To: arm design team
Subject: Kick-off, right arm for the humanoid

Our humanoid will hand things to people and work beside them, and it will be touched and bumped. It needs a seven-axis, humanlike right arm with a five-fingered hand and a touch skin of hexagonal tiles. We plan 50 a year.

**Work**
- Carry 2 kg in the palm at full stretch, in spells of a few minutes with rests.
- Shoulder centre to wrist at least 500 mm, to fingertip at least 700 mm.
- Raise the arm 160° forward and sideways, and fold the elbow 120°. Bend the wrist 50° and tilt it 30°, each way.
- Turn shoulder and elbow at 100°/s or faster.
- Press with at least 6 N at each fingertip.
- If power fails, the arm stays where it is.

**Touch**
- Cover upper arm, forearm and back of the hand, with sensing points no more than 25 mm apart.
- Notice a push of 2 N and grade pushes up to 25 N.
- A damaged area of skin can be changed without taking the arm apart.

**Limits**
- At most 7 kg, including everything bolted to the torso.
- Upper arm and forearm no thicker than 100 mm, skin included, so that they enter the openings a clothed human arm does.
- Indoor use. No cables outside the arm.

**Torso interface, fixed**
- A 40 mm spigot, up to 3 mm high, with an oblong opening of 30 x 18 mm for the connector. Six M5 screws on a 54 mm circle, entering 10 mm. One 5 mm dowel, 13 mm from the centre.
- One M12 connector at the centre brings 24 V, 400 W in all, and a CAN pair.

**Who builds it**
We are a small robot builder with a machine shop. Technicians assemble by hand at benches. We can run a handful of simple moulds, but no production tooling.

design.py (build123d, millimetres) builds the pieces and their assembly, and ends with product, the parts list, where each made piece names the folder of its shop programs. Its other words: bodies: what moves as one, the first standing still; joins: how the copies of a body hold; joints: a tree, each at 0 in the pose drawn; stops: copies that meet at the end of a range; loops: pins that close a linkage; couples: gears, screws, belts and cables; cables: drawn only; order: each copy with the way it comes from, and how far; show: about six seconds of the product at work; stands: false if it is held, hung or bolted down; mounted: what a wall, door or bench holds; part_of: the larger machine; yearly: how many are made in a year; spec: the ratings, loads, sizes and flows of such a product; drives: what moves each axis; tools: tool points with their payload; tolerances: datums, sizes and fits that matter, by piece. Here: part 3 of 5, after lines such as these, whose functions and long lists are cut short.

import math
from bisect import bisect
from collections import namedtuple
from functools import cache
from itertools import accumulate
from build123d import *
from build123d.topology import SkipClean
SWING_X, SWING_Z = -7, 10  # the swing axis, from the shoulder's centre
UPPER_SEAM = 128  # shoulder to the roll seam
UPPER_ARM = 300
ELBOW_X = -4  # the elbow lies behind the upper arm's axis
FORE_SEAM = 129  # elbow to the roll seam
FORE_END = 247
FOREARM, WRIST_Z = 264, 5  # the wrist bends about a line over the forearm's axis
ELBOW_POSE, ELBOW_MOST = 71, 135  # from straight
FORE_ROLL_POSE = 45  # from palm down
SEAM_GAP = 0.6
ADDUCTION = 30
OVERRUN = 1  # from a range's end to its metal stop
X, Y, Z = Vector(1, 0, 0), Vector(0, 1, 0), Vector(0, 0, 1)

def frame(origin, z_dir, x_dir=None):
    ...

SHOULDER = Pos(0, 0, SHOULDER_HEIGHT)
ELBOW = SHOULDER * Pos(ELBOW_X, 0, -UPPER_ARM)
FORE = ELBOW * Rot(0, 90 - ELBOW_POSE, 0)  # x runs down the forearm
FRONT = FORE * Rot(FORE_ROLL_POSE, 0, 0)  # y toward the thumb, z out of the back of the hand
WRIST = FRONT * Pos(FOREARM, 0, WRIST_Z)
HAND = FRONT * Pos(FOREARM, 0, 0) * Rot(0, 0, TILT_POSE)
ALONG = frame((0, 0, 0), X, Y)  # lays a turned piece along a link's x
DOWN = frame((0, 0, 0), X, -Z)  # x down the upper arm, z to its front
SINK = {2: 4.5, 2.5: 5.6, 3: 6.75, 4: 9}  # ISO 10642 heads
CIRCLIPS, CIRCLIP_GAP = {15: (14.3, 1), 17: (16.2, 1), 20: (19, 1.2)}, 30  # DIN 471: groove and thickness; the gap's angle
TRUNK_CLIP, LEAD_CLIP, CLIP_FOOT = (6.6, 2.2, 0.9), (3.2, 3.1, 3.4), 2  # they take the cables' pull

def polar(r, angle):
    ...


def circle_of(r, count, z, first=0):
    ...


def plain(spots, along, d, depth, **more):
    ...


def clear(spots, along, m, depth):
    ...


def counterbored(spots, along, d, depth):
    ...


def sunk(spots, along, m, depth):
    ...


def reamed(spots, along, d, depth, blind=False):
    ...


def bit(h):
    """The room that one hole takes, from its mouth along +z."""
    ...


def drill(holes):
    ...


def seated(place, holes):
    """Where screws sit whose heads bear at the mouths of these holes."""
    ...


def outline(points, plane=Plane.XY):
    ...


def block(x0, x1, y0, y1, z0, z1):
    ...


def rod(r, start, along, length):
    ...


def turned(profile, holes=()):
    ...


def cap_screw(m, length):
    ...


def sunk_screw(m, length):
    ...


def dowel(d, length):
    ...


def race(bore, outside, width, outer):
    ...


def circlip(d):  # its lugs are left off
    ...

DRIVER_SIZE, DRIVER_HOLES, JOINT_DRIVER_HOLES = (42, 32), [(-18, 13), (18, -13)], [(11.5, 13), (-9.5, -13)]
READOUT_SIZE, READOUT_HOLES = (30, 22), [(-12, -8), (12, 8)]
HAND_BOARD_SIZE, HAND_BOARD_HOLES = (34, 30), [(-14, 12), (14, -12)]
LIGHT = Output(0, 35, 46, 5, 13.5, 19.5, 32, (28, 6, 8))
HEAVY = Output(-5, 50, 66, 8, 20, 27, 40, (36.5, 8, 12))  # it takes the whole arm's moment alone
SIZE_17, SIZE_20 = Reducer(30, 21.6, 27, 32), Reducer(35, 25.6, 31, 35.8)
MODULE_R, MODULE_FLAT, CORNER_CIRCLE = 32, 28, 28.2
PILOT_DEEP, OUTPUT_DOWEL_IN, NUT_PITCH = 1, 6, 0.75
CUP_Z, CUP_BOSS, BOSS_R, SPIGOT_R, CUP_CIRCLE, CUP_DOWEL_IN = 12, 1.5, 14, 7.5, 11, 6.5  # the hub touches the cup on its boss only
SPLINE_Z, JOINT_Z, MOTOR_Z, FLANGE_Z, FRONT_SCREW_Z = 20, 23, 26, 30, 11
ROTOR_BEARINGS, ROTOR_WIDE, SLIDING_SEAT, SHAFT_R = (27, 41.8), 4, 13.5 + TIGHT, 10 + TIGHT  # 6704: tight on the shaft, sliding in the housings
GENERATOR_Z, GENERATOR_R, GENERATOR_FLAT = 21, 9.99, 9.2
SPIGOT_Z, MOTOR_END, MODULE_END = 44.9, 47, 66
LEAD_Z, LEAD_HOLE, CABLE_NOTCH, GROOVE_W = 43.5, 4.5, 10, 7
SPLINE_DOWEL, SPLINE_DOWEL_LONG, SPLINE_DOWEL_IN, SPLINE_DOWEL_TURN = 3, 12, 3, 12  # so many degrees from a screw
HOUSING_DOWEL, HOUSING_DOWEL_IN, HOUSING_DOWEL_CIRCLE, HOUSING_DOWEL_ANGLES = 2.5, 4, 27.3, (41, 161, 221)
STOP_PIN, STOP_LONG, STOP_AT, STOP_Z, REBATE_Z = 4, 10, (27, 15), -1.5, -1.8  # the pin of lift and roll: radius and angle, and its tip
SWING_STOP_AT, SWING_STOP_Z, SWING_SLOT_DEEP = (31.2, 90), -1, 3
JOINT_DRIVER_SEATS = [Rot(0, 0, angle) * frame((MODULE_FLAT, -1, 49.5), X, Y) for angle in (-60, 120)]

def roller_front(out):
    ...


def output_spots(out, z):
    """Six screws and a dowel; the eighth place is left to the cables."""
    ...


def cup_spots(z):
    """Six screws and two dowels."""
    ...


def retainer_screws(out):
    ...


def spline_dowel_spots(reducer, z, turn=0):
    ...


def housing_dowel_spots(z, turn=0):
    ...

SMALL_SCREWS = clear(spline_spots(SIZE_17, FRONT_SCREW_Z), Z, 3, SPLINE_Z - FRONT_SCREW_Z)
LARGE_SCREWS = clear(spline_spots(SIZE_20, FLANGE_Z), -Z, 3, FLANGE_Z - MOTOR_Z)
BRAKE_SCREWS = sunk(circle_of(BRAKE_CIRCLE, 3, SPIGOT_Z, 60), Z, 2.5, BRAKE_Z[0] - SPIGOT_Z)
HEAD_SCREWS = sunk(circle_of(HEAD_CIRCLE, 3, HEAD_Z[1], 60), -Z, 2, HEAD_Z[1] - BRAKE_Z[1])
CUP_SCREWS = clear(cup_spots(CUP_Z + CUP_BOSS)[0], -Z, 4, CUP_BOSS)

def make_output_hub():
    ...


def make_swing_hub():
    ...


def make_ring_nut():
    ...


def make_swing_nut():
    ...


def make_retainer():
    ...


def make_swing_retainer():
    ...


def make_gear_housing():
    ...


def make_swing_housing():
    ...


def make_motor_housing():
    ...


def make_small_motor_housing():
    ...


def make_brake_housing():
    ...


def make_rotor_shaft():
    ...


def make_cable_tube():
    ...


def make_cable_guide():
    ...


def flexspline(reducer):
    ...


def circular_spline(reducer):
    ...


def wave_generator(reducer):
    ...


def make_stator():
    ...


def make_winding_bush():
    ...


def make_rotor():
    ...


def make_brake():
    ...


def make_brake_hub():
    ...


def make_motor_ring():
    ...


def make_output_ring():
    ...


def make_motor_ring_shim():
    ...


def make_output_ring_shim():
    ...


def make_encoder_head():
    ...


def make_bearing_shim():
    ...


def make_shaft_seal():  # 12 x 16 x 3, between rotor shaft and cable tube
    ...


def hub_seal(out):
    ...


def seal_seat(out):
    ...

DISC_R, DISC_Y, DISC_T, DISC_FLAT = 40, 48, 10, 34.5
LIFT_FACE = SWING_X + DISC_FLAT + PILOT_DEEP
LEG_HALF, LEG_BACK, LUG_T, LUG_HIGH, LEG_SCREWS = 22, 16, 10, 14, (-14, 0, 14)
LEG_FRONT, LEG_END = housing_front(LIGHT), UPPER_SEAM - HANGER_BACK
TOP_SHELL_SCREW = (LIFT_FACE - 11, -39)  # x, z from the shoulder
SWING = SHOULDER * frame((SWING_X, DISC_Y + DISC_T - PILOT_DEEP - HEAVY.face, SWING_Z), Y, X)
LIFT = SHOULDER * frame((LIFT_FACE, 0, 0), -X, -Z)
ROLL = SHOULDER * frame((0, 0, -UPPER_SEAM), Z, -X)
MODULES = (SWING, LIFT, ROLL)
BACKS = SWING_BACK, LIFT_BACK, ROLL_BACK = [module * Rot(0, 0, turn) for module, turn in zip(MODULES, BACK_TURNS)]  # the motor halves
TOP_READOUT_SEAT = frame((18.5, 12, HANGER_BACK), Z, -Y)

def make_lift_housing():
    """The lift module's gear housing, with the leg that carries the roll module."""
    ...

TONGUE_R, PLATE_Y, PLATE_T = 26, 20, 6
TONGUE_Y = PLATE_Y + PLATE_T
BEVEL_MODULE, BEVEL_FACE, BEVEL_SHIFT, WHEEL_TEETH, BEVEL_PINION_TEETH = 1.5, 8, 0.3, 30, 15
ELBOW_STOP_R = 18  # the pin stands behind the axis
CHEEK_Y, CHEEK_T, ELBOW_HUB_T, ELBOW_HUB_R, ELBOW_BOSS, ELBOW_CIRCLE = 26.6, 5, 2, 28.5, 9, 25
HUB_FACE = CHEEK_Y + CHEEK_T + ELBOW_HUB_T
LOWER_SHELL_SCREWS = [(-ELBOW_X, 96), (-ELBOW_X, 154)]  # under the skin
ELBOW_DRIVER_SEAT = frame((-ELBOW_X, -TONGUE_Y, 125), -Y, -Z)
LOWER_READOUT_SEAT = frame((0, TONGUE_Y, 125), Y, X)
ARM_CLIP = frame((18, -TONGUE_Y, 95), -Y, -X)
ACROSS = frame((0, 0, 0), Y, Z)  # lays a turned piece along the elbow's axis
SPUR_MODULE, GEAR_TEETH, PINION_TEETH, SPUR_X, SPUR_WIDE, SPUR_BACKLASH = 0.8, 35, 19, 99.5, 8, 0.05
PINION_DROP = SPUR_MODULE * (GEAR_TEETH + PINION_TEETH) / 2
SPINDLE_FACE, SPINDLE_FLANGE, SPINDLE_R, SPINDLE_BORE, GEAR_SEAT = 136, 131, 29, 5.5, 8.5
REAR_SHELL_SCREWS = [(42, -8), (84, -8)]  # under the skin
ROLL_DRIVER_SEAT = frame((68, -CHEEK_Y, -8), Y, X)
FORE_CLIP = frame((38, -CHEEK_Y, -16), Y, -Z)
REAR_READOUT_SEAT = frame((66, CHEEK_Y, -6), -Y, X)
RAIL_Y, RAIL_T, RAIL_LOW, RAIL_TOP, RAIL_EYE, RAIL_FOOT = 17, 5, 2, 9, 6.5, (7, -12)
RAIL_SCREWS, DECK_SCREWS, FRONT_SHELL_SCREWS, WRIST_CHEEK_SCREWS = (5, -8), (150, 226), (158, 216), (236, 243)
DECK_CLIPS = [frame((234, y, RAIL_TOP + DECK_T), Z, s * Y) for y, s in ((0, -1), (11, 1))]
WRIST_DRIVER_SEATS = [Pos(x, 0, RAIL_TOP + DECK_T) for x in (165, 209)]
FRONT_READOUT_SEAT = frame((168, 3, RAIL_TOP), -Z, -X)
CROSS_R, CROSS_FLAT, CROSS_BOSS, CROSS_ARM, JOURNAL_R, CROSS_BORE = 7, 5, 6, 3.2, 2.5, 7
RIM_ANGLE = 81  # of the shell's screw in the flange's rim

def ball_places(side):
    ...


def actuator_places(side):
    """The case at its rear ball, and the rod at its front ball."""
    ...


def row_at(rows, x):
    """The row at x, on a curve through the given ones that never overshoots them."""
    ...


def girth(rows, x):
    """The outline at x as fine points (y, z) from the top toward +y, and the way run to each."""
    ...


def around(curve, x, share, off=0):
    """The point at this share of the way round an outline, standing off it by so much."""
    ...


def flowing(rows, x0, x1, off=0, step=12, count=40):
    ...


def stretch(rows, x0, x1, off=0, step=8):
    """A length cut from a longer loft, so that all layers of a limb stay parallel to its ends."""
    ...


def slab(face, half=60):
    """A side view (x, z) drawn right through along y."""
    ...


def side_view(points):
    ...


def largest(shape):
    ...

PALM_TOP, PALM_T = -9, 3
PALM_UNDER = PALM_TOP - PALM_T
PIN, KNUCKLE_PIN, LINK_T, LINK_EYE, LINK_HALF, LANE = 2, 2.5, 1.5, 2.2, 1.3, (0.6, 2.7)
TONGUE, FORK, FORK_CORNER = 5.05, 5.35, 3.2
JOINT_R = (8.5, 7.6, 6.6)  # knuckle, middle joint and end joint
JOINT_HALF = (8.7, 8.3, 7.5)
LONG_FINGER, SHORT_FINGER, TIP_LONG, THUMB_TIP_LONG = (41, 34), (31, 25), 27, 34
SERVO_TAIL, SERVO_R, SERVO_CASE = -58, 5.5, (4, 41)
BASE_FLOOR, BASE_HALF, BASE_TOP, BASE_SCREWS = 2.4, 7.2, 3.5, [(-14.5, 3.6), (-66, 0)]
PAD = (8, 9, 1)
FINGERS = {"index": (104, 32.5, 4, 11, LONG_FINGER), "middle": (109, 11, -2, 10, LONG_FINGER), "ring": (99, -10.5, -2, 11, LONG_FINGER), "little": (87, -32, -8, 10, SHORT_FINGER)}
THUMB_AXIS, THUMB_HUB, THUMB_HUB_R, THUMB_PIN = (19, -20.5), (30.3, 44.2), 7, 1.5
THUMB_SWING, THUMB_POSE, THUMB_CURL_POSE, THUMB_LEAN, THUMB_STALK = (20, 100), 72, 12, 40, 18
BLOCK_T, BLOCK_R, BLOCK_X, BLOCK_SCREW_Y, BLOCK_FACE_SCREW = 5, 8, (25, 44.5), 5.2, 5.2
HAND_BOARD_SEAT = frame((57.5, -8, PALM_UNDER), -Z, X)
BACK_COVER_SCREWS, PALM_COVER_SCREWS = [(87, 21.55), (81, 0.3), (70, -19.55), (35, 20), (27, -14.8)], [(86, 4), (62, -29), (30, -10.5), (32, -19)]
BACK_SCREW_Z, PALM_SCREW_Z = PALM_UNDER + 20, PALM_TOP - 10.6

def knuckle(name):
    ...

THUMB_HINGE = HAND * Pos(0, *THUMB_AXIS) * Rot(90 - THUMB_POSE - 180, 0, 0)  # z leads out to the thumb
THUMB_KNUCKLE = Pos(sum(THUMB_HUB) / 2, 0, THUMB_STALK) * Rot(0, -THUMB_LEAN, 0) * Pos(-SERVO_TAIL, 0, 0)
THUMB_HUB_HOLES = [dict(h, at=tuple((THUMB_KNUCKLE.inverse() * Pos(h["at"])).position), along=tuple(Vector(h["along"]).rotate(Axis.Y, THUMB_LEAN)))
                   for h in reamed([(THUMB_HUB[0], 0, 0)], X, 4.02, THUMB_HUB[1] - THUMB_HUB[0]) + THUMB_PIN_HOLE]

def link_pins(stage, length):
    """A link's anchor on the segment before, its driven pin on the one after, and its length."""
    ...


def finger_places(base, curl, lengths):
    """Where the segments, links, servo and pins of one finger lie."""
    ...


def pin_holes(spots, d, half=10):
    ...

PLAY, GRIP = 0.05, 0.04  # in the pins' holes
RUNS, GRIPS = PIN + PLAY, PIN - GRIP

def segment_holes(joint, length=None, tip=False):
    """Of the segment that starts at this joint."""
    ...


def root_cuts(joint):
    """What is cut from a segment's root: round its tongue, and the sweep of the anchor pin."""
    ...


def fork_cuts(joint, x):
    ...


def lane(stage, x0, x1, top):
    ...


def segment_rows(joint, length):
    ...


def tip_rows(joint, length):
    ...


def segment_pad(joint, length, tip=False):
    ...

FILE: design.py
@cache
def segment(joint, length, tip=False):
    with BuildPart() as piece:
        if tip:
            add(flowing(tip_rows(joint, length), -9, length, 0, 1.5, 20))
        else:
            add(flowing(segment_rows(joint, length), -9, length + 9, 0, 10, 20))
            add(fork_cuts(joint + 1, length) + [lane(joint, -10, length, 1.4), lane(joint, 9.5, length, JOINT_R[joint + 1] - 2.2)], mode=Mode.SUBTRACT)
        add(root_cuts(joint), mode=Mode.SUBTRACT)
        if joint == 0:
            add([block(-10, 1.8, -1.3, 1.3, 2.2, 10), block(-10, -3, -1.3, 1.3, -4, 10)], mode=Mode.SUBTRACT)  # the servo's eye
        else:
            add(lane(joint - 1, -10, 1.6, 10), mode=Mode.SUBTRACT)
        add(segment_pad(joint, length, tip) * block(-PAD[0] / 2 - 0.2, PAD[0] / 2 + 0.2, -10, 10, -3, 0), mode=Mode.SUBTRACT)
        drill(segment_holes(joint, length, tip))
    return piece.part

def make_long_first_segment():
    return segment(0, LONG_FINGER[0])


def make_short_first_segment():
    return segment(0, SHORT_FINGER[0])


def make_long_middle_segment():
    return segment(1, LONG_FINGER[1])


def make_short_middle_segment():
    return segment(1, SHORT_FINGER[1])


def make_fingertip():
    return segment(2, TIP_LONG, True)


def make_thumb_tip():
    return segment(1, THUMB_TIP_LONG, True)


def link_holes(span):
    return reamed([(x, 0, LINK_T / 2) for x in (0, span)], -Z, RUNS, LINK_T)


def link(stage, length):
    span = link_pins(stage, length)[2]
    with BuildPart() as piece:
        with BuildSketch():
            Rectangle(span, 2 * LINK_HALF, align=(Align.MIN, Align.CENTER))
            with Locations((0, 0), (span, 0)):
                Circle(LINK_EYE)
        extrude(amount=LINK_T / 2, both=True)
        drill(link_holes(span))
    return piece.part


def make_long_first_link():
    return link(0, LONG_FINGER[0])


def make_short_first_link():
    return link(0, SHORT_FINGER[0])


def make_long_second_link():
    return link(1, LONG_FINGER[1])


def make_short_second_link():
    return link(1, SHORT_FINGER[1])


def make_finger_pad():
    with BuildPart() as pad:
        with BuildSketch():
            RectangleRounded(*PAD[:2], 2)
        extrude(amount=-PAD[2])
    return pad.part


def make_finger_servo():
    x0, x1 = SERVO_CASE
    with BuildPart() as servo:
        add(ALONG * turned([(0, x0), (SERVO_R, x0, 0.8), (SERVO_R, x1, 0.5), (1.53, x1), (1.53, x1 - 16), (0, x1 - 16)]))
        with BuildSketch(Plane.XZ):
            SlotCenterPoint((x0 / 2, 0), (0, 0), 5)
            Circle(RUNS / 2, mode=Mode.SUBTRACT)
        extrude(amount=1.5, both=True)
    return servo.part


def make_finger_servo_rod():
    with BuildPart() as piece:
        add(ALONG * turned([(0, -28), (1.5, -28), (1.5, -10), (0.95, -9), (0, -9)]))
        with BuildSketch(Plane.XZ):
            Circle(LINK_EYE - 0.2)
            Rectangle(10, 2.2, align=(Align.MAX, Align.CENTER))
            Circle(RUNS / 2, mode=Mode.SUBTRACT)
        extrude(amount=1, both=True)
    return piece.part


KNUCKLE_HOLES = pin_holes([(0, 0)], KNUCKLE_PIN - GRIP) + pin_holes([link_pins(0, 30)[0], (SERVO_TAIL, 0)], GRIPS)
BASE_HOLES = clear([(x, y, PALM_TOP + BASE_FLOOR) for x, y in BASE_SCREWS], -Z, 2, BASE_FLOOR)


def knuckle_fork():
    r, w = JOINT_R[0], JOINT_HALF[0]
    with BuildPart() as fork:
        with BuildSketch(Plane.YZ.offset(-11.5)):
            RectangleRounded(2 * w, 2 * r - 0.2, FORK_CORNER)
        extrude(amount=21)
        add([fork_cuts(0, 0)[0], block(-r - 0.4, 10, -FORK, FORK, -10, 10), block(-12, 0, -2.2, 2.2, 1, 10)], mode=Mode.SUBTRACT)
    return fork.part


def make_finger_base():
    """A channel, whose walls carry the servo's thrust from its tail pin to the knuckle."""
    floor, bay = PALM_TOP + BASE_FLOOR, SERVO_R + 0.3
    with BuildPart() as base:
        with BuildSketch(Plane.XY.offset(PALM_TOP)):
            half = [(-9.5, BASE_HALF), (SERVO_TAIL + 3.5, BASE_HALF), (SERVO_TAIL - 3.5, 5), (SERVO_TAIL - 10.5, 2.4)]
            Polygon(*half, *[(x, -y) for x, y in half[::-1]], align=None)
        extrude(amount=BASE_TOP - PALM_TOP, dir=Z)
        add([block(SERVO_TAIL - 11, SERVO_TAIL - 3.5, -8, 8, floor, 5), block(SERVO_TAIL + 3.6, -9, -bay, bay, floor, 5), block(SERVO_TAIL - 4, SERVO_TAIL + 4, -1.8, 1.8, -3.2, 5)], mode=Mode.SUBTRACT)
        add(block(SERVO_TAIL + 8, -22, -8, 8, PALM_TOP, PALM_TOP + 0.6), mode=Mode.SUBTRACT)  # it stands on its ends, clear of screw tips
        add(knuckle_fork())
        drill(KNUCKLE_HOLES + BASE_HOLES)
    return base.part


THUMB_ROWS = ((SERVO_TAIL - 7, 5, 4, -4, 2.4), (SERVO_TAIL, 8, 7.6, -7.6, 2.6), (-35, 9.6, 11, -8, 2.6), (-18, 9.2, 11.4, -8, 2.8), (-10, 8.6, 9.4, -8.2, 3.4))


def make_thumb_base():
    """In its knuckle's frame, like a finger base."""
    hub, hinge = THUMB_HUB, THUMB_KNUCKLE.inverse()
    with BuildPart() as base:
        add(flowing(THUMB_ROWS, SERVO_TAIL - 7, -10, 0, 5, 24))
        add(knuckle_fork())
        with BuildSketch(Plane(hinge * Location(Plane.YZ.offset(hub[0])))):
            Circle(THUMB_HUB_R)
            Rectangle(2 * THUMB_HUB_R, THUMB_STALK - 1, align=(Align.CENTER, Align.MIN))
        extrude(amount=hub[1] - hub[0])
        with BuildSketch(Plane.XZ):  # the servo's bay, open to the back
            Polygon((SERVO_TAIL + 3.3, -6.2), (-11.5, -4), (-11.5, 1), (-8, 1), (-8, 14), (SERVO_TAIL + 3.3, 14), align=None)
        extrude(amount=SERVO_R + 0.3, both=True, mode=Mode.SUBTRACT)
        add(block(SERVO_TAIL - 3.2, SERVO_TAIL + 4, -1.8, 1.8, -3.2, 14), mode=Mode.SUBTRACT)
        drill(KNUCKLE_HOLES + THUMB_HUB_HOLES)
    return base.part


# ---------------------------------------------------------------- shells
WALL, LOWER_WALL, SPLIT = 1.8, 2.2, 0.1  # walls and the seam between the halves
TUBE_SIZE, TUBE_CORNER = (84, 72), 27  # the upper arm's section
BARREL_R, BARREL_X, LEDGE = 37, (SWING_X - DISC_FLAT + 0.5, SWING_X + DISC_FLAT - 0.5), -33.2
BARREL_DOME, BARREL_BLEND = (20, 3.4), 8  # its rear end falls away, and blends into the tube
BELT = (SIZE_20.housing + 0.2, LIFT_FACE - FLANGE_Z - 0.5, LIFT_FACE - LEG_FRONT + 0.5)  # where the barrel lies round the lift's gear
TOP_CLOSERS = [(-36, -44, -1), (-36, -109, -1), (36, -109, 1)]  # x, z and the side of the head
DIMPLE_R, DIMPLE_DEEP, DIMPLE_AT = 10, 0.7, (-34, -28, -1)  # one under the barrel, and one round each closing screw's hole
INDEX_TICK = (0.8, 12, 0.4)  # wide, long and deep: the roll's zero, over the seam
SLANT_VENT = (4, 88, 2)  # y, z and diameter
SHELL_SCREW_LONG, SHELL_SCREW_BITE = 12, 5
SLANT = [(-8, 30.3), (5, 38), (17, 49), (25, 64), (35, 88), (46, 111), (55, 129)]
SCOOP = [(30, 21.8), (47, 20.5), (62, 25.1), (80, 31.8), (96, 37.8), (116, 45.6)]
CHEEK_ROUND, LIP_X = 31, 18
REAR_ROWS = ((-34, 37, 42, -39, 6), (20, 37, 42, -39.5, 6), (50, 38, 43, -40.5, 4), (77, 38.5, 43, -40.5, 2.9), (96, 37.5, 40.5, -38, 2.45), (112, 35.8, 36.8, -35.8, 2.2), (FORE_SEAM, 34, 34, -34, 2))
FRONT_R = (34, 27)
FRONT_ROWS = tuple((x, r, r, -r, 2) for x, r in zip((FORE_SEAM, FORE_END), FRONT_R))
HAND_ROWS = ((8, 26.5, 18, -20, 2.7), (20, 30, 16.5, -21, 2.7), (34, 35, 16.5, -22, 3), (57, 41, 16, -22.5, 3.3), (80, 44, 14.5, -21.5, 3.6), (98, 44.5, 12, -18, 3.8))
HAND_WALL, HAND_SPLIT, HEEL_END = 1.5, PALM_TOP - PALM_T / 2, 37
KNUCKLE_EDGE = [(72.9, -50), (76.8, -21.6), (86.6, -19.6), (87.3, -0.4), (96.7, 1.8), (97.2, 20.5), (93, 23), (91.1, 50)]
HAND_SLITS, SLIT_WIDE, SLIT_ANGLE = [(42.5, 13.5, 14), (49.5, -27.5, 7)], 1.2, -18  # x, y, length
LOBE_X, LOBE_R, LOBE_LOW, LOBE_PLAY = (-12, -1.5), 14, 4, 0.4  # the back cover runs on in a round lobe over each knuckle
HAND_READOUT_SEAT, READOUT_REST = frame((57, 0.3, 12.8), -Z, X), (-14, 14, -4, 3)  # it rests on a rib between its amplifiers
WRIST_NOTCH, HEEL_NOTCH = (5.5, 17.5, 14, 10), [(7, -6), (21.5, -18.4)]  # for rails, rod eyes and forearm when the wrist bends and tilts at once


@cache
def tube(off, z0, z1):
    with BuildPart() as piece:
        with BuildSketch(Plane.XY.offset(z0)):
            RectangleRounded(TUBE_SIZE[0] + 2 * off, TUBE_SIZE[1] + 2 * off, TUBE_CORNER + off)
        extrude(amount=z1 - z0)
    return piece.part


def half_of(side):
    return block(-400, 400, side * SPLIT, side * 100, -400, 400)


def screw_boss(at, along, long, room, web=SHELL_SCREW_LONG - SHELL_SCREW_BITE):
    """A boss that stands on the frame at this spot, and its screw's sunk hole."""
    at, along = Vector(at), Vector(along)
    head = at - along * web
    return rod(4.8, at, -along, long) & room, [rod(SINK[3] / 2 + 0.1, head, -along, 20), frame(head, along) * bit(sunk([head], along, 3, web)[0])]


def boss_seat(place, at, along, web=SHELL_SCREW_LONG - SHELL_SCREW_BITE):
    return place * frame(Vector(at) - Vector(along) * web, -Vector(along))


def dent(off):
    # The room that the fork's disc needs when the arm is drawn in
    return Rot(-ADDUCTION - OVERRUN, 0, 0) * rod(DISC_R + 1 + off, (SWING_X, DISC_Y - 1 - off, SWING_Z), Y, 80)


def top_body(off):
    x0, x1 = BARREL_X
    with BuildPart() as body:
        add(tube(off, -UPPER_SEAM + SEAM_GAP / 2 + (off < 0) * -1, -2))
        add([block(x1 + off, 50, -50, 50, LEDGE + off, 0), block(-50, x0 + 1.5 - off, -50, 50, LEDGE + off, 0)], mode=Mode.SUBTRACT)
        with BuildSketch(Plane.XY) as barrel:
            with BuildLine():
                top, (long, drop) = BARREL_R + off, BARREL_DOME
                Polyline((x0 - off, top - drop), (x0 - off, 0), (x1 + off, 0), (x1 + off, top), (x0 + long, top))
                TangentArc((x0 + long, top), (x0 - off, top - drop), tangent=(-1, 0))
            make_face()
            fillet(barrel.vertices().sort_by_distance((x1, top))[0], 3.2 + off)
        revolve(axis=Axis.X)
        if not off:
            rear, front = (body.part & block(0, s * 50, -50, 50, -130, 50) for s in (-1, 1))
            crease = rear.edges().filter_by(lambda e: e.geom_type != GeomType.CIRCLE and abs(e.center().Y) > 29 and -25 < e.center().Z < -8)
            add(rear.solid().fillet(BARREL_BLEND, crease) + front, mode=Mode.REPLACE)
        add(dent(-off), mode=Mode.SUBTRACT)
    return body.part


TOP_SHELL_BOSS = ((TOP_SHELL_SCREW[0], -LEG_HALF, TOP_SHELL_SCREW[1]), Y)
CLOSER_WEB = 3


def dimple(x, z, side):
    """On a round corner of the upper arm."""
    centre = Vector(math.copysign(TUBE_SIZE[0] / 2 - TUBE_CORNER, x), side * (TUBE_SIZE[1] / 2 - TUBE_CORNER), z)
    out = Vector(x - centre.X, side * math.sqrt(TUBE_CORNER ** 2 - (x - centre.X) ** 2)).normalized()
    return Pos(centre + out * (TUBE_CORNER + DIMPLE_R - DIMPLE_DEEP)) * Solid.make_sphere(DIMPLE_R, Plane(origin=(0, 0, 0), x_dir=out, z_dir=Z))


def top_shell(side):
    body, inside = top_body(0), top_body(-WALL / 2)
    with BuildPart() as shell:
        add(body)
        add([top_body(-WALL), rod(MODULE_R + 0.5, (-60, 0, 0), X, 120), rod(BELT[0], (BELT[1], 0, 0), X, BELT[2] - BELT[1]) - dent(1)], mode=Mode.SUBTRACT)
        for x, z, _ in TOP_CLOSERS:
            add(rod(3.5, (x, -40, z), Y, 80) & inside)
        for z in (-70, -118):  # ribs that lie against the roll module
            add((block(-12, 12, -40, 40, z - 1, z + 1) & inside) - rod(MODULE_R + 0.1, (0, 0, -130), Z, 80))
        if side < 0:
            boss, holes = screw_boss(*TOP_SHELL_BOSS, 20, inside)
            add(boss)
            add(holes, mode=Mode.SUBTRACT)
            wide, long, deep = INDEX_TICK
            add([DOWN * socket_window("top"), block(-wide / 2, wide / 2, -40, deep - TUBE_SIZE[1] / 2, -UPPER_SEAM, long - UPPER_SEAM)], mode=Mode.SUBTRACT)
        add([dimple(*at) for at in (DIMPLE_AT, *TOP_CLOSERS) if at[2] == side], mode=Mode.SUBTRACT)
        for x, z, head in TOP_CLOSERS:
            cuts = [rod(1.25, (x, 0, z), head * Y, 9), rod(2.3, (x, head * CLOSER_WEB, z), head * Y, 40)] if head == side else [rod(0.85, (x, 0, z), -head * Y, 7.5)]
            add(cuts, mode=Mode.SUBTRACT)
        add(half_of(side), mode=Mode.INTERSECT)
    return shell.part


def make_outer_top_shell():
    return top_shell(-1)


def make_inner_top_shell():
    return top_shell(1)


def slant_cut(off):
    """What the folding forearm needs, in the elbow's frame."""
    curve = [(x - 0.92 * off, z + 0.4 * off) for x, z in SLANT]
    with BuildSketch(Plane.XZ) as cut:
        with BuildLine():
            Spline(*curve)
            Polyline(curve[-1], (70, curve[-1][1]), (70, -60), (-70, -60), (-70, off - 3), (-20, off - 3), curve[0])
        make_face()
        Circle(CHEEK_ROUND + 0.8 + off)
    return slab(cut.sketch.faces()[0])


LOWER_TOP = UPPER_ARM - UPPER_SEAM - SEAM_GAP / 2
CENTRED = Pos(-ELBOW_X, 0, 0)  # the tube in the elbow's frame


def lower_bosses(side):
    return [((x, side * TONGUE_Y, z), -side * Y) for x, z in LOWER_SHELL_SCREWS]


def lower_shell(side):
    inside = CENTRED * tube(-WALL / 2, -10, LOWER_TOP)
    with BuildPart() as shell:
        add(CENTRED * tube(0, -10, LOWER_TOP))
        add([slant_cut(0), CENTRED * tube(-LOWER_WALL, -11, LOWER_TOP + 1) - slant_cut(LOWER_WALL)], mode=Mode.SUBTRACT)
        add(block(-CHEEK_ROUND - 3.2, TONGUE_R + 0.3, -TONGUE_Y - 0.3, TONGUE_Y + 0.3, 10, 80) & CENTRED * tube(-LOWER_WALL - 0.2, 0, 90), mode=Mode.SUBTRACT)
        add(block(-50, 0, -14, 14, -1, 11) & CENTRED * tube(-LOWER_WALL - 0.2, -2, 90), mode=Mode.SUBTRACT)
        for at, along in lower_bosses(side):
            boss, holes = screw_boss(at, along, 20, inside)
            add(boss)
            add(holes, mode=Mode.SUBTRACT)
        if side > 0:
            add([Pos(-ELBOW_X, 0, UPPER_ARM) * DOWN * socket_window("lower"), rod(SLANT_VENT[2] / 2, (0, *SLANT_VENT[:2]), X, 50)], mode=Mode.SUBTRACT)
        add(half_of(side), mode=Mode.INTERSECT)
    return shell.part


def make_outer_lower_shell():
    return lower_shell(-1)


def make_inner_lower_shell():
    return lower_shell(1)


def rear_view(off):
    """The rear forearm from the side: cheek, scoop and lip."""
    curve, r = [(x, z + 1.05 * off) for x, z in SCOOP], CHEEK_ROUND + off
    with BuildSketch(Plane.XZ) as view:
        with BuildLine():
            start, low = polar(r, 58), polar(r, -95)
            Spline(start, *curve, tangents=[(*polar(1, -32), 0), (*polar(1, 22), 0)])
            Polyline(curve[-1], (140, 60), (140, -60), (LIP_X - off, -60), (LIP_X - off, -33 - off), low)
            ThreePointArc(low, (-r, 0), start)
        make_face()
    return slab(view.sketch.faces()[0])


REAR_END = FORE_SEAM - SEAM_GAP / 2
REAR_WEB = 3


def rear_bosses(side):
    return [((x, side * (CHEEK_Y + CHEEK_T), z), -side * Y) for x, z in REAR_SHELL_SCREWS]


@cache
def rear_shells():
    with BuildPart() as shell:
        add(stretch(REAR_ROWS, -34, REAR_END) & rear_view(0))
        add(stretch(REAR_ROWS, -35, REAR_END + 1, -WALL) & rear_view(-WALL), mode=Mode.SUBTRACT)
        add(slab(side_view([(-40, -36), (LIP_X + 3, -36), (LIP_X + 3, -18), (72, 33), (72, 60), (-40, 60)]), CHEEK_Y), mode=Mode.SUBTRACT)  # the tongue's sweep
    return shell.part


def rear_shell(side):
    with BuildPart() as shell:
        add(rear_shells() & half_of(side))
        for at, along in rear_bosses(side):
            boss, holes = screw_boss(at, along, 4.9, block(0, 120, -50, 50, -30, 30), REAR_WEB)
            add(boss)
            add(holes, mode=Mode.SUBTRACT)
        add([rod(3.2, (x, side * HUB_FACE, z), side * Y, 10) for x, z, _ in circle_of(ELBOW_CIRCLE, 4, 0, 45)] + [rod(8, (0, side * HUB_FACE, 0), side * Y, 10)], mode=Mode.SUBTRACT)
        if side > 0:
            add(socket_window("rear"), mode=Mode.SUBTRACT)
    return shell.part


def make_outer_rear_shell():
    return rear_shell(-1)


def make_inner_rear_shell():
    return rear_shell(1)


FRONT_START = FORE_SEAM + SEAM_GAP / 2
FRONT_WEB, RIM_WEB, MOUTH_EDGE, DRAIN = 3.5, 3.5, 1, (204, 212)  # the drain hole's x and angle
RIM_SCREW_WAY = Vector(0, *polar(1, RIM_ANGLE))
RIM_SCREW_AT = X * (SPINDLE_FLANGE + SPINDLE_FACE) / 2 + RIM_SCREW_WAY * SPINDLE_R
RIM_SCREW = frame(RIM_SCREW_AT + RIM_SCREW_WAY * RIM_WEB, RIM_SCREW_WAY)


def front_bosses(side):
    return [((x, side * (RAIL_Y + RAIL_T), (RAIL_TOP + RAIL_LOW) / 2), -side * Y) for x in FRONT_SHELL_SCREWS]


def front_cone(x0, x1, off=0):
    r0, r1 = (row_at(FRONT_ROWS, x)[1] + off for x in (x0, x1))
    return Solid.make_cone(r0, r1, x1 - x0, Plane((x0, 0, 0), x_dir=Vector(0, *polar(1, 90 - 360 * seam_share("front"))), z_dir=X))


def front_shell(side):
    with BuildPart() as shell:
        add(front_cone(FRONT_START, FORE_END))
        chamfer(shell.edges().sort_by(Axis.X)[-1], MOUTH_EDGE)
        add(front_cone(FRONT_START - 1, FORE_END + 1, -WALL), mode=Mode.SUBTRACT)
        add(ALONG * turned([(30.4, FORE_SEAM - 3), (31.6, FORE_SEAM - 3), (31.6, FRONT_START + 0.3), (33, FRONT_START + 0.3), (33, FORE_SEAM + 3), (30.4, FORE_SEAM + 3)]))  # labyrinth
        for at, along in front_bosses(side):
            boss, holes = screw_boss(at, along, 14, front_cone(FRONT_START, FORE_END, -WALL / 2), FRONT_WEB)
            add(boss)
            add(holes, mode=Mode.SUBTRACT)
        if side > 0:
            add(rod(2.8, RIM_SCREW_AT, RIM_SCREW_WAY, 6) & front_cone(FRONT_START, FORE_END, -WALL / 2))
            add([socket_window("front"), rod(SINK[2] / 2 + 0.05, RIM_SCREW.position, RIM_SCREW_WAY, 6)], mode=Mode.SUBTRACT)
            drill(sunk([RIM_SCREW.position], -RIM_SCREW_WAY, 2, RIM_WEB + 0.5))
        else:
            add(rod(1.5, (DRAIN[0], 0, 0), (0, *polar(1, DRAIN[1])), 40), mode=Mode.SUBTRACT)
        add(half_of(side), mode=Mode.INTERSECT)
    return shell.part


def make_outer_front_shell():
    return front_shell(-1)


def make_inner_front_shell():
    return front_shell(1)


WRIST_CHEEK_T, WRIST_CHEEK_EYE, WRIST_CHEEK_WAIST, WRIST_CHEEK_ROOT, WRIST_CHEEK_TAB = 1.5, 7, 5.4, 9.5, 3.2  # its thickness, then half widths
WRIST_CHEEK_HOLES = sunk([(x - FOREARM, 0, WRIST_CHEEK_T) for x in WRIST_CHEEK_SCREWS], -Z, 2, WRIST_CHEEK_T)  # inside the forearm's mouth


def make_wrist_cheek():
    """About the wrist's bend axis; a small hole lets oil reach the bush."""
    root, tail = FORE_END + SEAM_GAP - FOREARM, WRIST_CHEEK_SCREWS[0] - 3.5 - FOREARM
    with BuildPart() as cheek:
        with BuildSketch() as plan:
            half = [(0, WRIST_CHEEK_WAIST), (root / 2, WRIST_CHEEK_WAIST), (root, WRIST_CHEEK_ROOT), (root, WRIST_CHEEK_TAB), (tail, WRIST_CHEEK_TAB)]
            Polygon(*half, *[(x, -y) for x, y in half[::-1]], align=None)
            Circle(WRIST_CHEEK_EYE)
            fillet(plan.vertices().filter_by_position(Axis.X, root + 1, -1), 3)
        extrude(amount=WRIST_CHEEK_T, dir=Z)
        drill(WRIST_CHEEK_HOLES + plain([(0, 0, 0)], Z, 2, WRIST_CHEEK_T) + counterbored([(0, 0, 0)], Z, 2 * JOURNAL_R + 1, 0.4))
    return cheek.part


def hand_plan(off):
    return Solid.extrude(outline([(0, -50), *[(x + off, y + (off if y > 10 else -off)) for x, y in KNUCKLE_EDGE], (0, 50)], Plane.XY.offset(-40)), (0, 0, 80))


def thenar(off):
    # The ball of the thumb, over its blocks and gearmotor
    r = BLOCK_R + 0.6 + HAND_WALL + off
    with BuildPart() as ball:
        with BuildSketch(Plane.XY.offset(THUMB_AXIS[1])) as side:
            with Locations((56.5, THUMB_AXIS[0])):
                Rectangle(69 + 2 * off, r, align=(Align.CENTER, Align.MIN))
            fillet(side.vertices().group_by(Axis.Y)[-1], 2.5 + off)
        revolve(axis=Axis((0, *THUMB_AXIS), X))
    return ball.part


def wrist_notches(off=0):
    x, y, z, r = WRIST_NOTCH
    return [rod(r + off, (x, s * (y - 5), z - 5), (0, s, 1), 20) for s in (1, -1)]


def heel_notch():
    (x0, _), (x1, _) = HEEL_NOTCH
    return slab(side_view([*HEEL_NOTCH, (x1, -45), (x0, -45)]))


def knuckle_hood(off, x0):
    """Round a knuckle's fork, and open below."""
    with BuildPart() as hood:
        with BuildSketch(Plane.YZ.offset(x0)), Locations((0, JOINT_R[0] + off)):
            RectangleRounded(2 * (JOINT_HALF[0] + off), 20, FORK_CORNER + off, align=(Align.CENTER, Align.MAX))
        extrude(amount=LOBE_R - x0)
    return hood.part


def make_back_cover():
    start, end = HAND_ROWS[0][0], HAND_ROWS[-1][0]
    inside, hoods, rooms = stretch(HAND_ROWS, start, end, -HAND_WALL / 2), knuckle_hood(LOBE_PLAY + HAND_WALL, LOBE_X[0]), knuckle_hood(LOBE_PLAY, LOBE_X[0] - HAND_WALL)
    lobes = [knuckle(name) * rod(LOBE_R, (LOBE_X[1] - LOBE_R, 0, LOBE_LOW), Z, 20) for name in FINGERS]
    slits = [Pos(x, y, 0) * Rot(0, 0, SLIT_ANGLE) * block(-long / 2, long / 2, -SLIT_WIDE / 2, SLIT_WIDE / 2, 8, 20) for x, y, long in HAND_SLITS]
    with BuildPart() as cover:
        add([stretch(HAND_ROWS, start, end + LOBE_R), *[knuckle(name) * hoods for name in FINGERS]])
        add([stretch(HAND_ROWS, start - 1, end + 1, -HAND_WALL) & hand_plan(0), *[knuckle(name) * rooms for name in FINGERS]], mode=Mode.SUBTRACT)
        add((hand_plan(0) & block(0, 120, -60, 60, HAND_SPLIT + SPLIT, 30)) + lobes, mode=Mode.INTERSECT)
        add([rod(r, (x, y, z), Z, 30) & inside for x, y in BACK_COVER_SCREWS for r, z in ((2.3, PALM_TOP), (3.1, BASE_TOP + 1))])
        add(HAND_READOUT_SEAT * block(*READOUT_REST, -4, 0) & inside)
        add([rod(SINK[2] / 2 + 0.05, (x, y, BACK_SCREW_Z), Z, 20) for x, y in BACK_COVER_SCREWS] + slits, mode=Mode.SUBTRACT)
        add([socket_window("hand"), heel_notch(), *wrist_notches()], mode=Mode.SUBTRACT)
        drill(sunk([(x, y, BACK_SCREW_Z) for x, y in BACK_COVER_SCREWS], -Z, 2, BACK_SCREW_Z - PALM_TOP))
    return cover.part


@cache
def palm_covers():
    start, end = HAND_ROWS[0][0], HAND_ROWS[-1][0]
    (x0, x1), (y, z) = THUMB_HUB, THUMB_AXIS
    inside = stretch(HAND_ROWS, start, end, -HAND_WALL / 2)
    window = Pos(0, y, z) * Solid.revolve(outline([(x0 - 0.7, 0), (x1 + 0.7, 0), (x1 + 0.7, 10), (x1 + 27, 32), (x0 - 5, 32), (x0 - 5, 14), (x0 - 0.7, 9)]), 360, Axis.X)
    with BuildPart() as cover:
        add(stretch(HAND_ROWS, start, end) & hand_plan(0))
        add(thenar(0))
        add([stretch(HAND_ROWS, start - 1, end + 1, -HAND_WALL) & (hand_plan(-HAND_WALL) + block(0, 120, -60, 60, PALM_UNDER - 0.2, 30)), thenar(-HAND_WALL)], mode=Mode.SUBTRACT)
        add([block(0, 120, -60, 60, HAND_SPLIT - SPLIT, 30), window & block(0, 120, y - 11.5, 60, -60, 0), block(10, 95, 5, 30, PALM_UNDER - 0.2, 0)], mode=Mode.SUBTRACT)
        add([block(x - 0.3, x + BLOCK_T + 0.8, y - BLOCK_R - 0.3, y + BLOCK_R + 0.3, z, 0) for x in BLOCK_X], mode=Mode.SUBTRACT)
        add([rod(3.1, (px, py, PALM_UNDER), -Z, 20) & inside for px, py in PALM_COVER_SCREWS])
        add([rod(SINK[2] / 2 + 0.05, (px, py, PALM_SCREW_Z), -Z, 10) for px, py in PALM_COVER_SCREWS], mode=Mode.SUBTRACT)
        drill(sunk([(px, py, PALM_SCREW_Z) for px, py in PALM_COVER_SCREWS], Z, 2, PALM_UNDER - PALM_SCREW_Z))
    return cover.part


def make_palm_cover():
    return (palm_covers() & block(HEEL_END + SPLIT, 120, -60, 60, -40, 0)).solid()


def make_heel_cover():
    return (palm_covers() & block(0, HEEL_END - SPLIT, -60, 60, -40, 0) - heel_notch()).solid()


# ---------------------------------------------------------------- touch skin
# Under each tile two silver combs are printed on the film, one on a column and one on a row. A printed grid of adhesive holds the sheet under the tiles' gaps only;
# on the combs it lies loose, and the harder the tile presses it on, the better it joins them: about 100 k at 1 N, 3.3 k at 30 N
# Narrow bridges join the tiles along the rows and columns of the matrix
CUT_T, MOULDED_T, TILE_T, TILE_GAP = 0.5, 1, 1.3, 1.2  # film and sheet are cut flat where they unroll, and moulded where not
LAYER_T = {"top": CUT_T, "lower": CUT_T, "rear": MOULDED_T, "front": CUT_T, "hand": MOULDED_T}
SKIN_T = {name: 2 * layer + TILE_T for name, layer in LAYER_T.items()}
BRIDGE = (3.4, 2, 0.45)  # long, wide, and under the tiles' faces
TILE_PITCH = 17.2
HAND_COLUMN = TILE_PITCH * math.sqrt(3) / 2
SKIN_MARGIN = 2
# name: the first row's middle and the last (along the limb), rows' pitch, columns all round
SKINS = {"top": (42, 119, TILE_PITCH, 18), "lower": (137.5, 294, TILE_PITCH, 18), "rear": (33, 120, TILE_PITCH, 18), "front": (139, 239, 16.5, 14), "hand": (17.5, 90, TILE_PITCH, None)}
SEAMS = {"top": 5, "lower": 0, "rear": 0, "front": 4}  # a sleeve opens after this column
# name: the socket's x and column, and an x where every column has a tile
SOCKETS = {"top": (47, 12, 81), "lower": (186, 6, 159), "rear": (64, 4, 112), "front": (174, 4, 193), "hand": (54.5, -1.15, 56)}
SOCKET_CARD, SOCKET_BODY, SOCKET_SINK = (22, 8, 0.8), (19, 5.6, 2), 0.1
SOCKET_PITCH, MOST_ROWS, MOST_COLUMNS = 0.5, 10, 18  # its 30 ways: the rows, two of ground, the columns
COMB, COMB_TEETH, TRACK, TRACK_PITCH, GRID_W = (7, 0.5), 10, 0.25, 0.7, 0.8  # a pair of combs: its length, and its width in columns
# name: the x at which the columns' feeders begin, and the columns at which the leads from the socket run down and up the limb
TRACK_WAYS = {"top": (95.5, 12.2, 12.2), "lower": (173.5, 7.8, 5.7), "rear": (113.9, 4.8, 4.8), "front": (189, 3.7, 3.7), "hand": (67.5, 1.75, 1.75)}


@cache
def tube_girth():
    a, b = TUBE_SIZE[1] / 2 - TUBE_CORNER, TUBE_SIZE[0] / 2 - TUBE_CORNER
    points = [(0, b + TUBE_CORNER)]
    for quarter, (sy, sz) in enumerate(((1, 1), (1, -1), (-1, -1), (-1, 1))):
        points += [(sy * a + TUBE_CORNER * math.sin(t), sz * b + TUBE_CORNER * math.cos(t)) for t in (math.radians(90 * quarter + k) for k in (0, 0.1, *range(2, 90, 2), 89.9, 90))]
    points.append(points[0])
    return points, [0, *accumulate(map(math.dist, points, points[1:]))]


def skin_rows(name):
    return {"rear": REAR_ROWS, "front": FRONT_ROWS, "hand": HAND_ROWS}.get(name)


def skin_point(name, x, column, off=None):
    """On the tiles' faces, or so far over the shell."""
    curve = girth(skin_rows(name), round(x, 2)) if skin_rows(name) else tube_girth()
    return around(curve, x, column / SKINS[name][3] if SKINS[name][3] else column * HAND_COLUMN / (curve[1][-1] + math.tau * SKIN_T[name]), SKIN_T[name] if off is None else off)


def limb(name, off, past=14):
    """The limb under a section, grown by so much."""
    x0, x1 = SKINS[name][0] - past, SKINS[name][1] + past
    if skin_rows(name):
        return front_cone(x0, x1, off) if name == "front" else stretch(skin_rows(name), x0, x1, off)
    return DOWN.inverse() * tube(off, -x1, -x0)


@cache
def skin_trim(name):
    """Where a section is cut off along the shell's edge."""
    if name == "top":
        return DOWN.inverse() * dent(SKIN_MARGIN / 2)
    if name == "lower":
        return DOWN.inverse() * Pos(ELBOW_X, 0, -UPPER_ARM) * slant_cut(SKIN_MARGIN / 2)
    if name == "rear":
        return slab(side_view([(0, 15), *[(x, z - SKIN_MARGIN) for x, z in SCOOP], (116, 60), (0, 60)]))
    if name == "hand":
        return Compound([(block(60, 120, -49, 49, -30, 30) - hand_plan(-0.5)).solid(), *wrist_notches(SKIN_MARGIN)])


def cell_middle(name, column, row):
    return SKINS[name][0] + (row + column % 2 / 2) * SKINS[name][2], column


@cache
def skin_cells(name):
    first, last, pitch, count = SKINS[name]
    cells, probes = [], [(-pitch / 2, -0.4), (-pitch / 2, 0.4)] if name == "top" else [(-0.5, 0), (0.5, 0)]  # the dent takes whole tiles
    for column in range(count) if count else range(-4, 5):
        for row in range(round((last - first) / pitch) + 1):
            x, _ = cell_middle(name, column, row)
            p = skin_point(name, x, column)
            free = x <= last + 1 and not (skin_trim(name) and any(trim.is_inside(skin_point(name, x + dx, column + dc)) for trim in skin_trim(name).solids() for dx, dc in probes))
            if name == "rear":
                free &= x > 40 or p.Z < 5
            if free and (name != "hand" or p.Z > 0):
                cells.append((column, row))
    return cells


def neighbour(name, cell, step, rise):
    column = cell[0] + step
    return column % SKINS[name][3] if SKINS[name][3] else column, cell[1] + (rise if not step else (rise > 0) - 1 + cell[0] % 2)


def tile_plane(name, x, column):
    along = skin_point(name, x + 2, column) - skin_point(name, x - 2, column)
    across = skin_point(name, x, column + 0.3) - skin_point(name, x, column - 0.3)
    return Plane(skin_point(name, x, column), x_dir=along, z_dir=along.cross(across))


def tile_punch(name, cell, gap):
    """A six-sided taper through the skin, with one tile's outline."""
    x, column = cell_middle(name, *cell)
    pitch, plane = SKINS[name][2], tile_plane(name, x, column)
    apex, shrink = plane.origin - plane.z_dir * 45, 1 - gap / pitch
    corners = [skin_point(name, x + dx * pitch * shrink, column + dc * shrink) for dx, dc in ((0, 2 / 3), (0.5, 1 / 3), (0.5, -1 / 3), (0, -2 / 3), (-0.5, -1 / 3), (-0.5, 1 / 3))]
    low, high = ([apex + (p - apex) * (level / (p - apex).dot(plane.z_dir)) for p in corners] for level in (39.5, 45.9))
    sides = [[low[k - 1], low[k], high[k], high[k - 1]] for k in range(6)]
    return Solid(Shell([Face(Wire.make_polygon(points)) for points in (low, high, *sides)])).fix()


def seam_share(name):
    return (SEAMS[name] + 0.5) / SKINS[name][3]


def tile(name, cell):
    """On a flowing limb each tile is curved one way, round the limb."""
    x, column = cell_middle(name, *cell)
    plane, punch = tile_plane(name, x, column), tile_punch(name, cell, TILE_GAP)
    arcs = []
    for off in (SKIN_T[name] - TILE_T, SKIN_T[name]):
        left, middle, right = (Vector(-15, p.Y, p.Z) for p in (plane.to_local_coords(skin_point(name, x, column + dc, off)) for dc in (-0.55, 0, 0.55)))
        arc = Edge.make_three_point_arc(left, middle, right)
        ends = [(p - arc.arc_center).rotate(Axis.X, s * math.degrees(3 / arc.radius)) + arc.arc_center for p, s in ((left, 1), (right, -1))]
        arcs.append(Edge.make_three_point_arc(ends[0], middle, ends[1]))
    band = Face(Wire([*arcs, Edge.make_line(arcs[0] @ 0, arcs[1] @ 0), Edge.make_line(arcs[0] @ 1, arcs[1] @ 1)]))
    return (plane * Solid.extrude(band, (30, 0, 0)) & punch).solid()


def bridges(name, deep):
    cells, (long, wide, under), out = skin_cells(name), BRIDGE, []
    for cell in cells:
        x, column = cell_middle(name, *cell)
        for step, rise in ((0, 1), (1, 1), (1, -1)):
            wanted = step == 0 or cell[0] != SEAMS.get(name) and (rise > 0 or neighbour(name, cell, 1, 1) not in cells or neighbour(name, cell, 0, -1) not in cells)
            if wanted and neighbour(name, cell, step, rise) in cells:
                dx = rise * SKINS[name][2] / (2 if step else 1)
                plane, way = tile_plane(name, x + dx / 2, column + step / 2), skin_point(name, x + dx, column + step) - skin_point(name, x, column)
                out.append(frame(plane.origin, plane.z_dir, way - plane.z_dir * way.dot(plane.z_dir)) * block(-long / 2, long / 2, -wide / 2, wide / 2, -deep, -under))
    return out


@cache
def tile_mat(name):
    with BuildPart() as mat:
        if skin_rows(name):
            add(Solid.fuse(*[tile(name, cell) for cell in skin_cells(name)], *bridges(name, TILE_T)))
        else:
            add(Solid.fuse(*[tile_punch(name, cell, TILE_GAP) for cell in skin_cells(name)], *bridges(name, 3)) & (limb(name, SKIN_T[name]) - limb(name, SKIN_T[name] - TILE_T, 15)))
        if skin_trim(name):
            add(skin_trim(name), mode=Mode.SUBTRACT)
    return largest(mat.part)


@cache
def skin_face(name):
    """The face in which film and sheet meet, cut to the tiles' outline and slit at its seam."""
    cells = skin_cells(name)
    beyond = sorted({neighbour(name, cell, step, rise) for cell in cells for step in (-1, 0, 1) for rise in (-1, 1)} - set(cells))
    cuts = [tile_punch(name, cell, -1.1) for cell in beyond] + (list(skin_trim(name).solids()) if skin_trim(name) else [])
    if SKINS[name][3]:
        under, over = (skin_point(name, SOCKETS[name][2], SEAMS[name] + 0.5, off) for off in (0, 1))
        cuts.append(frame(under, over - under, X) * block(-200, 200, -0.15, 0.15, -12, 12))
    middle = skin_point(name, *cell_middle(name, *cells[len(cells) // 2]), LAYER_T[name])
    side = Shell(limb(name, LAYER_T[name]).faces().sort_by(Axis.X)[1:-1])
    with SkipClean():
        return side.cut(*cuts).shells().sort_by(lambda patch: patch.distance_to(middle))[0]


def skin_layer(name, side):
    with BuildPart() as layer:
        add(Solid.thicken(skin_face(name), side * LAYER_T[name]), clean=False)
    return layer.part


def socket_place(name):
    return Location(tile_plane(name, *SOCKETS[name][:2])) * Pos(0, 0, -SKIN_T[name] - SOCKET_SINK)


def socket_window(name):
    """The ribbon is drawn out through it, plugged in before the eyes, and pushed back."""
    long, wide, _ = SOCKET_CARD
    return socket_place(name) * block(-long / 2 - 0.5, long / 2 + 0.5, -wide / 2 - 0.5, wide / 2 + 0.5, -3.5, 1)


def make_skin_socket():
    with BuildPart() as socket:
        Box(*SOCKET_CARD, align=(Align.CENTER, Align.CENTER, Align.MAX))
        with Locations((0, 0, -SOCKET_CARD[2])):
            Box(*SOCKET_BODY, align=(Align.CENTER, Align.CENTER, Align.MAX))
    return socket.part

def make_top_tiles():
    return tile_mat("top")


def make_top_sensor_sheet():
    return skin_layer("top", 1)


def make_top_electrode_film():
    return skin_layer("top", -1)


def make_lower_tiles():
    return tile_mat("lower")


def make_lower_sensor_sheet():
    return skin_layer("lower", 1)


def make_lower_electrode_film():
    return skin_layer("lower", -1)


def make_rear_tiles():
    return tile_mat("rear")


def make_rear_sensor_sheet():
    return skin_layer("rear", 1)


def make_rear_electrode_film():
    return skin_layer("rear", -1)


def make_front_tiles():
    return tile_mat("front")


def make_front_sensor_sheet():
    return skin_layer("front", 1)


def make_front_electrode_film():
    return skin_layer("front", -1)


def make_hand_tiles():
    return tile_mat("hand")


def make_hand_sensor_sheet():
    return skin_layer("hand", 1)


def make_hand_electrode_film():
    return skin_layer("hand", -1)


# ---------------------------------------------------------------- where the copies lie
ROLL_PINION_AT = FORE * Pos(0, 0, -PINION_DROP) * ALONG
SPINDLE_AT = FRONT * ALONG
PINION_TURN = 90 + (90 + FORE_ROLL_POSE) * -GEAR_TEETH / PINION_TEETH + 180 / PINION_TEETH  # puts its teeth in the gear's gaps
ELBOW_SHAFT_AT = FORE * ACROSS
BEVEL_PINION_AT = ELBOW * Rot(0, 0, 90 + (180 - WHEEL_TEETH * (90 - ELBOW_POSE)) / BEVEL_PINION_TEETH)
ELBOW_HUBS = [FORE * frame((0, 0, 0), s * Y, Z) for s in (-1, 1)]
ACTUATORS = [actuator_places(s) for s in (-1, 1)]
WRIST_CHEEKS = [WRIST * frame((0, s * (RAIL_Y + RAIL_T), 0), s * Y, X) for s in (-1, 1)]
REAR_BALLS, STUDS = zip(*[ball_places(s) for s in (-1, 1)])
OUTPUTS, REDUCERS = (HEAVY, LIGHT, LIGHT), (SIZE_20, SIZE_20, SIZE_17)
JOINT_SEATS = [SWING_BACK * JOINT_DRIVER_SEATS[0], ROLL_BACK * JOINT_DRIVER_SEATS[1], ROLL_BACK * JOINT_DRIVER_SEATS[0]]  # the lift's driver rides on the roll module
JOINT_FEET = [seat * Pos(x, y, 0) for seat in JOINT_SEATS for x, y in JOINT_DRIVER_HOLES]
DIGITS = {name: finger_places(HAND * knuckle(name), row[3], row[4]) for name, row in FINGERS.items()}
DIGITS["thumb"] = finger_places(THUMB_HINGE * THUMB_KNUCKLE, THUMB_CURL_POSE, SHORT_FINGER[:1])
FOUR, FIVE = [DIGITS[name] for name in FINGERS], list(DIGITS.values())
LENGTHS = [row[4] for row in FINGERS.values()]
BOARD_SEATS = {"Axis driver": [ELBOW * ELBOW_DRIVER_SEAT, FORE * ROLL_DRIVER_SEAT, *[FRONT * seat for seat in WRIST_DRIVER_SEATS]],
               "Skin readout": [ROLL * TOP_READOUT_SEAT, ELBOW * LOWER_READOUT_SEAT, FORE * REAR_READOUT_SEAT, FRONT * FRONT_READOUT_SEAT],
               "Hand board": [HAND * HAND_BOARD_SEAT]}
BOARD_FEET = [seat * Pos(x, y, 0) for name, holes in (("Axis driver", DRIVER_HOLES), ("Skin readout", READOUT_HOLES), ("Hand board", HAND_BOARD_HOLES)) for seat in BOARD_SEATS[name] for x, y in holes]
PADS = [digit["segments"][k] * segment_pad(k, length, k == 2) for digit, lengths in zip(FOUR, LENGTHS) for k, length in enumerate((*lengths, TIP_LONG))]
PADS += [DIGITS["thumb"]["segments"][0] * segment_pad(0, SHORT_FINGER[0]), DIGITS["thumb"]["segments"][1] * segment_pad(1, THUMB_TIP_LONG, True)]
CLIPS = [(ELBOW * ARM_CLIP, TRUNK_CLIP), (FORE * FORE_CLIP, TRUNK_CLIP), *[(FRONT * seat, LEAD_CLIP) for seat in DECK_CLIPS]]
SKIN_PLACES = dict(zip(SKINS, (SHOULDER * DOWN, SHOULDER * DOWN, FORE, FRONT, HAND)))
THUMB_AT = HAND * Pos(0, *THUMB_AXIS)
STOP_PINS = [SWING * Pos(*polar(*SWING_STOP_AT), SWING_STOP_Z - STOP_LONG), *[m * Pos(*polar(*STOP_AT), STOP_Z) for m in (LIFT, ROLL)], ELBOW * frame((-ELBOW_STOP_R, PLATE_Y, 0), Y)]


def pinned(place, length, d=PIN):
    # Knurls and the spring pin's slit are drawn plain
    return place * frame((0, -length / 2, 0), Y, X) * dowel(d, length)


def copies(piece, places):
    return [place * piece for place in places]


if __name__ == "__main__":
    assembly = Compound(children=[
        SWING * make_swing_hub(),  # Swing hub-1
        *copies(make_output_hub(), (LIFT, ROLL)),  # Output hub
        *copies(dowel(4, 10), [m * Pos(*output_spots(out, out.face + OUTPUT_DOWEL_IN - 10)[1][0]) for m, out in zip(MODULES, OUTPUTS)]),  # Hub dowel
        *copies(dowel(4, 10), [m * Pos(*p) for m in MODULES for p in cup_spots(CUP_Z - CUP_DOWEL_IN)[1]]),  # Cup dowel
        SWING * make_swing_nut(),  # Swing nut-1
        *copies(make_ring_nut(), (LIFT, ROLL)),  # Ring nut
        SWING * seal_seat(HEAVY) * hub_seal(HEAVY),  # Swing seal-1
        *copies(hub_seal(LIGHT), [m * seal_seat(LIGHT) for m in (LIFT, ROLL)]),  # Hub seal
        SWING * make_swing_retainer(),  # Swing retainer-1
        *copies(make_retainer(), (LIFT, ROLL)),  # Retainer
        *copies(sunk_screw(2.5, HEAVY.screws[2]), seated(SWING, retainer_screws(HEAVY))),  # Swing retainer screw
        *copies(sunk_screw(2.5, LIGHT.screws[2]), [p for m in (LIFT, ROLL) for p in seated(m, retainer_screws(LIGHT))]),  # Retainer screw
        *copies(dowel(STOP_PIN, STOP_LONG), STOP_PINS),  # Stop pin
        SWING * Pos(0, 0, roller_front(HEAVY)) * race(*HEAVY[1:4], False),  # Swing bearing inner-1
        SWING * Pos(0, 0, roller_front(HEAVY)) * race(*HEAVY[1:4], True),  # Swing bearing outer-1
        *copies(race(*LIGHT[1:4], False), [m * Pos(0, 0, roller_front(LIGHT)) for m in (LIFT, ROLL)]),  # Roller bearing inner
        *copies(race(*LIGHT[1:4], True), [m * Pos(0, 0, roller_front(LIGHT)) for m in (LIFT, ROLL)]),  # Roller bearing outer
        SWING * make_swing_housing(),  # Swing housing-1
        LIFT * make_lift_housing(),  # Lift housing-1
        ROLL * make_gear_housing(),  # Gear housing-1
        *copies(flexspline(SIZE_20), (SWING, LIFT)),  # Flexspline
        *copies(circular_spline(SIZE_20), (SWING, LIFT)),  # Circular spline
        *copies(wave_generator(SIZE_20), BACKS[:2]),  # Wave generator
        ROLL * flexspline(SIZE_17),  # Small flexspline-1
        ROLL * circular_spline(SIZE_17),  # Small circular spline-1
        ROLL_BACK * wave_generator(SIZE_17),  # Small wave generator-1
        *copies(dowel(SPLINE_DOWEL, SPLINE_DOWEL_LONG), [m * Pos(*p) for m, size in zip(MODULES, REDUCERS) for p in spline_dowel_spots(size, SPLINE_Z - SPLINE_DOWEL_IN)]),  # Spline dowel
        *copies(circlip(20), [m * Pos(0, 0, GENERATOR_Z - CIRCLIPS[20][1]) for m in BACKS]),  # Generator circlip
        *copies(cap_screw(4, 8), [p for m in MODULES for p in seated(m, CUP_SCREWS)]),  # Cup screw
        *copies(make_motor_housing(), BACKS[:2]),  # Motor housing
        ROLL_BACK * make_small_motor_housing(),  # Small motor housing-1
        *copies(cap_screw(3, 16), [p for m in BACKS[:2] for p in seated(m, LARGE_SCREWS)]),  # Housing screw
        *copies(cap_screw(3, 20), seated(ROLL, SMALL_SCREWS)),  # Small housing screw
        *copies(make_stator(), BACKS),  # Stator
        *copies(make_winding_bush(), [m * frame((MODULE_FLAT, 0, LEAD_Z), -X) for m in BACKS]),  # Winding bush
        *copies(make_rotor(), BACKS),  # Rotor
        *copies(make_rotor_shaft(), BACKS),  # Rotor shaft
        *copies(make_shaft_seal(), BACKS),  # Shaft seal
        *copies(make_bearing_shim(), BACKS),  # Bearing shim
        *copies(race(20, 27, ROTOR_WIDE, False), [m * Pos(0, 0, z) for m in BACKS for z in ROTOR_BEARINGS]),  # Rotor bearing inner
        *copies(race(20, 27, ROTOR_WIDE, True), [m * Pos(0, 0, z) for m in BACKS for z in ROTOR_BEARINGS]),  # Rotor bearing outer
        *copies(make_brake_housing(), BACKS),  # Brake housing
        *copies(dowel(HOUSING_DOWEL, 2 * HOUSING_DOWEL_IN), [m * Pos(*p) for m in BACKS for p in housing_dowel_spots(MOTOR_END - HOUSING_DOWEL_IN)]),  # Housing dowel
        *copies(dowel(HOUSING_DOWEL, 2 * HOUSING_DOWEL_IN), [m * Pos(*p) for m in (SWING_BACK, ROLL_BACK) for p in housing_dowel_spots(MODULE_END - HOUSING_DOWEL_IN)]),  # Cover dowel
        *copies(make_brake(), BACKS),  # Brake
        *copies(make_brake_hub(), BACKS),  # Brake hub
        *copies(sunk_screw(2.5, 6), [p for m in BACKS for p in seated(m, BRAKE_SCREWS)]),  # Brake screw
        *copies(make_motor_ring_shim(), BACKS),  # Motor ring shim
        *copies(make_motor_ring(), BACKS),  # Motor encoder ring
        *copies(make_cable_tube(), MODULES),  # Cable tube
        *copies(make_output_ring_shim(), MODULES),  # Output ring shim
        *copies(make_output_ring(), MODULES),  # Output encoder ring
        *copies(make_encoder_head(), BACKS),  # Encoder head
        *copies(sunk_screw(2, 8), [p for m in BACKS for p in seated(m, HEAD_SCREWS)]),  # Encoder screw
        *copies(make_cable_guide(), BACKS),  # Cable guide
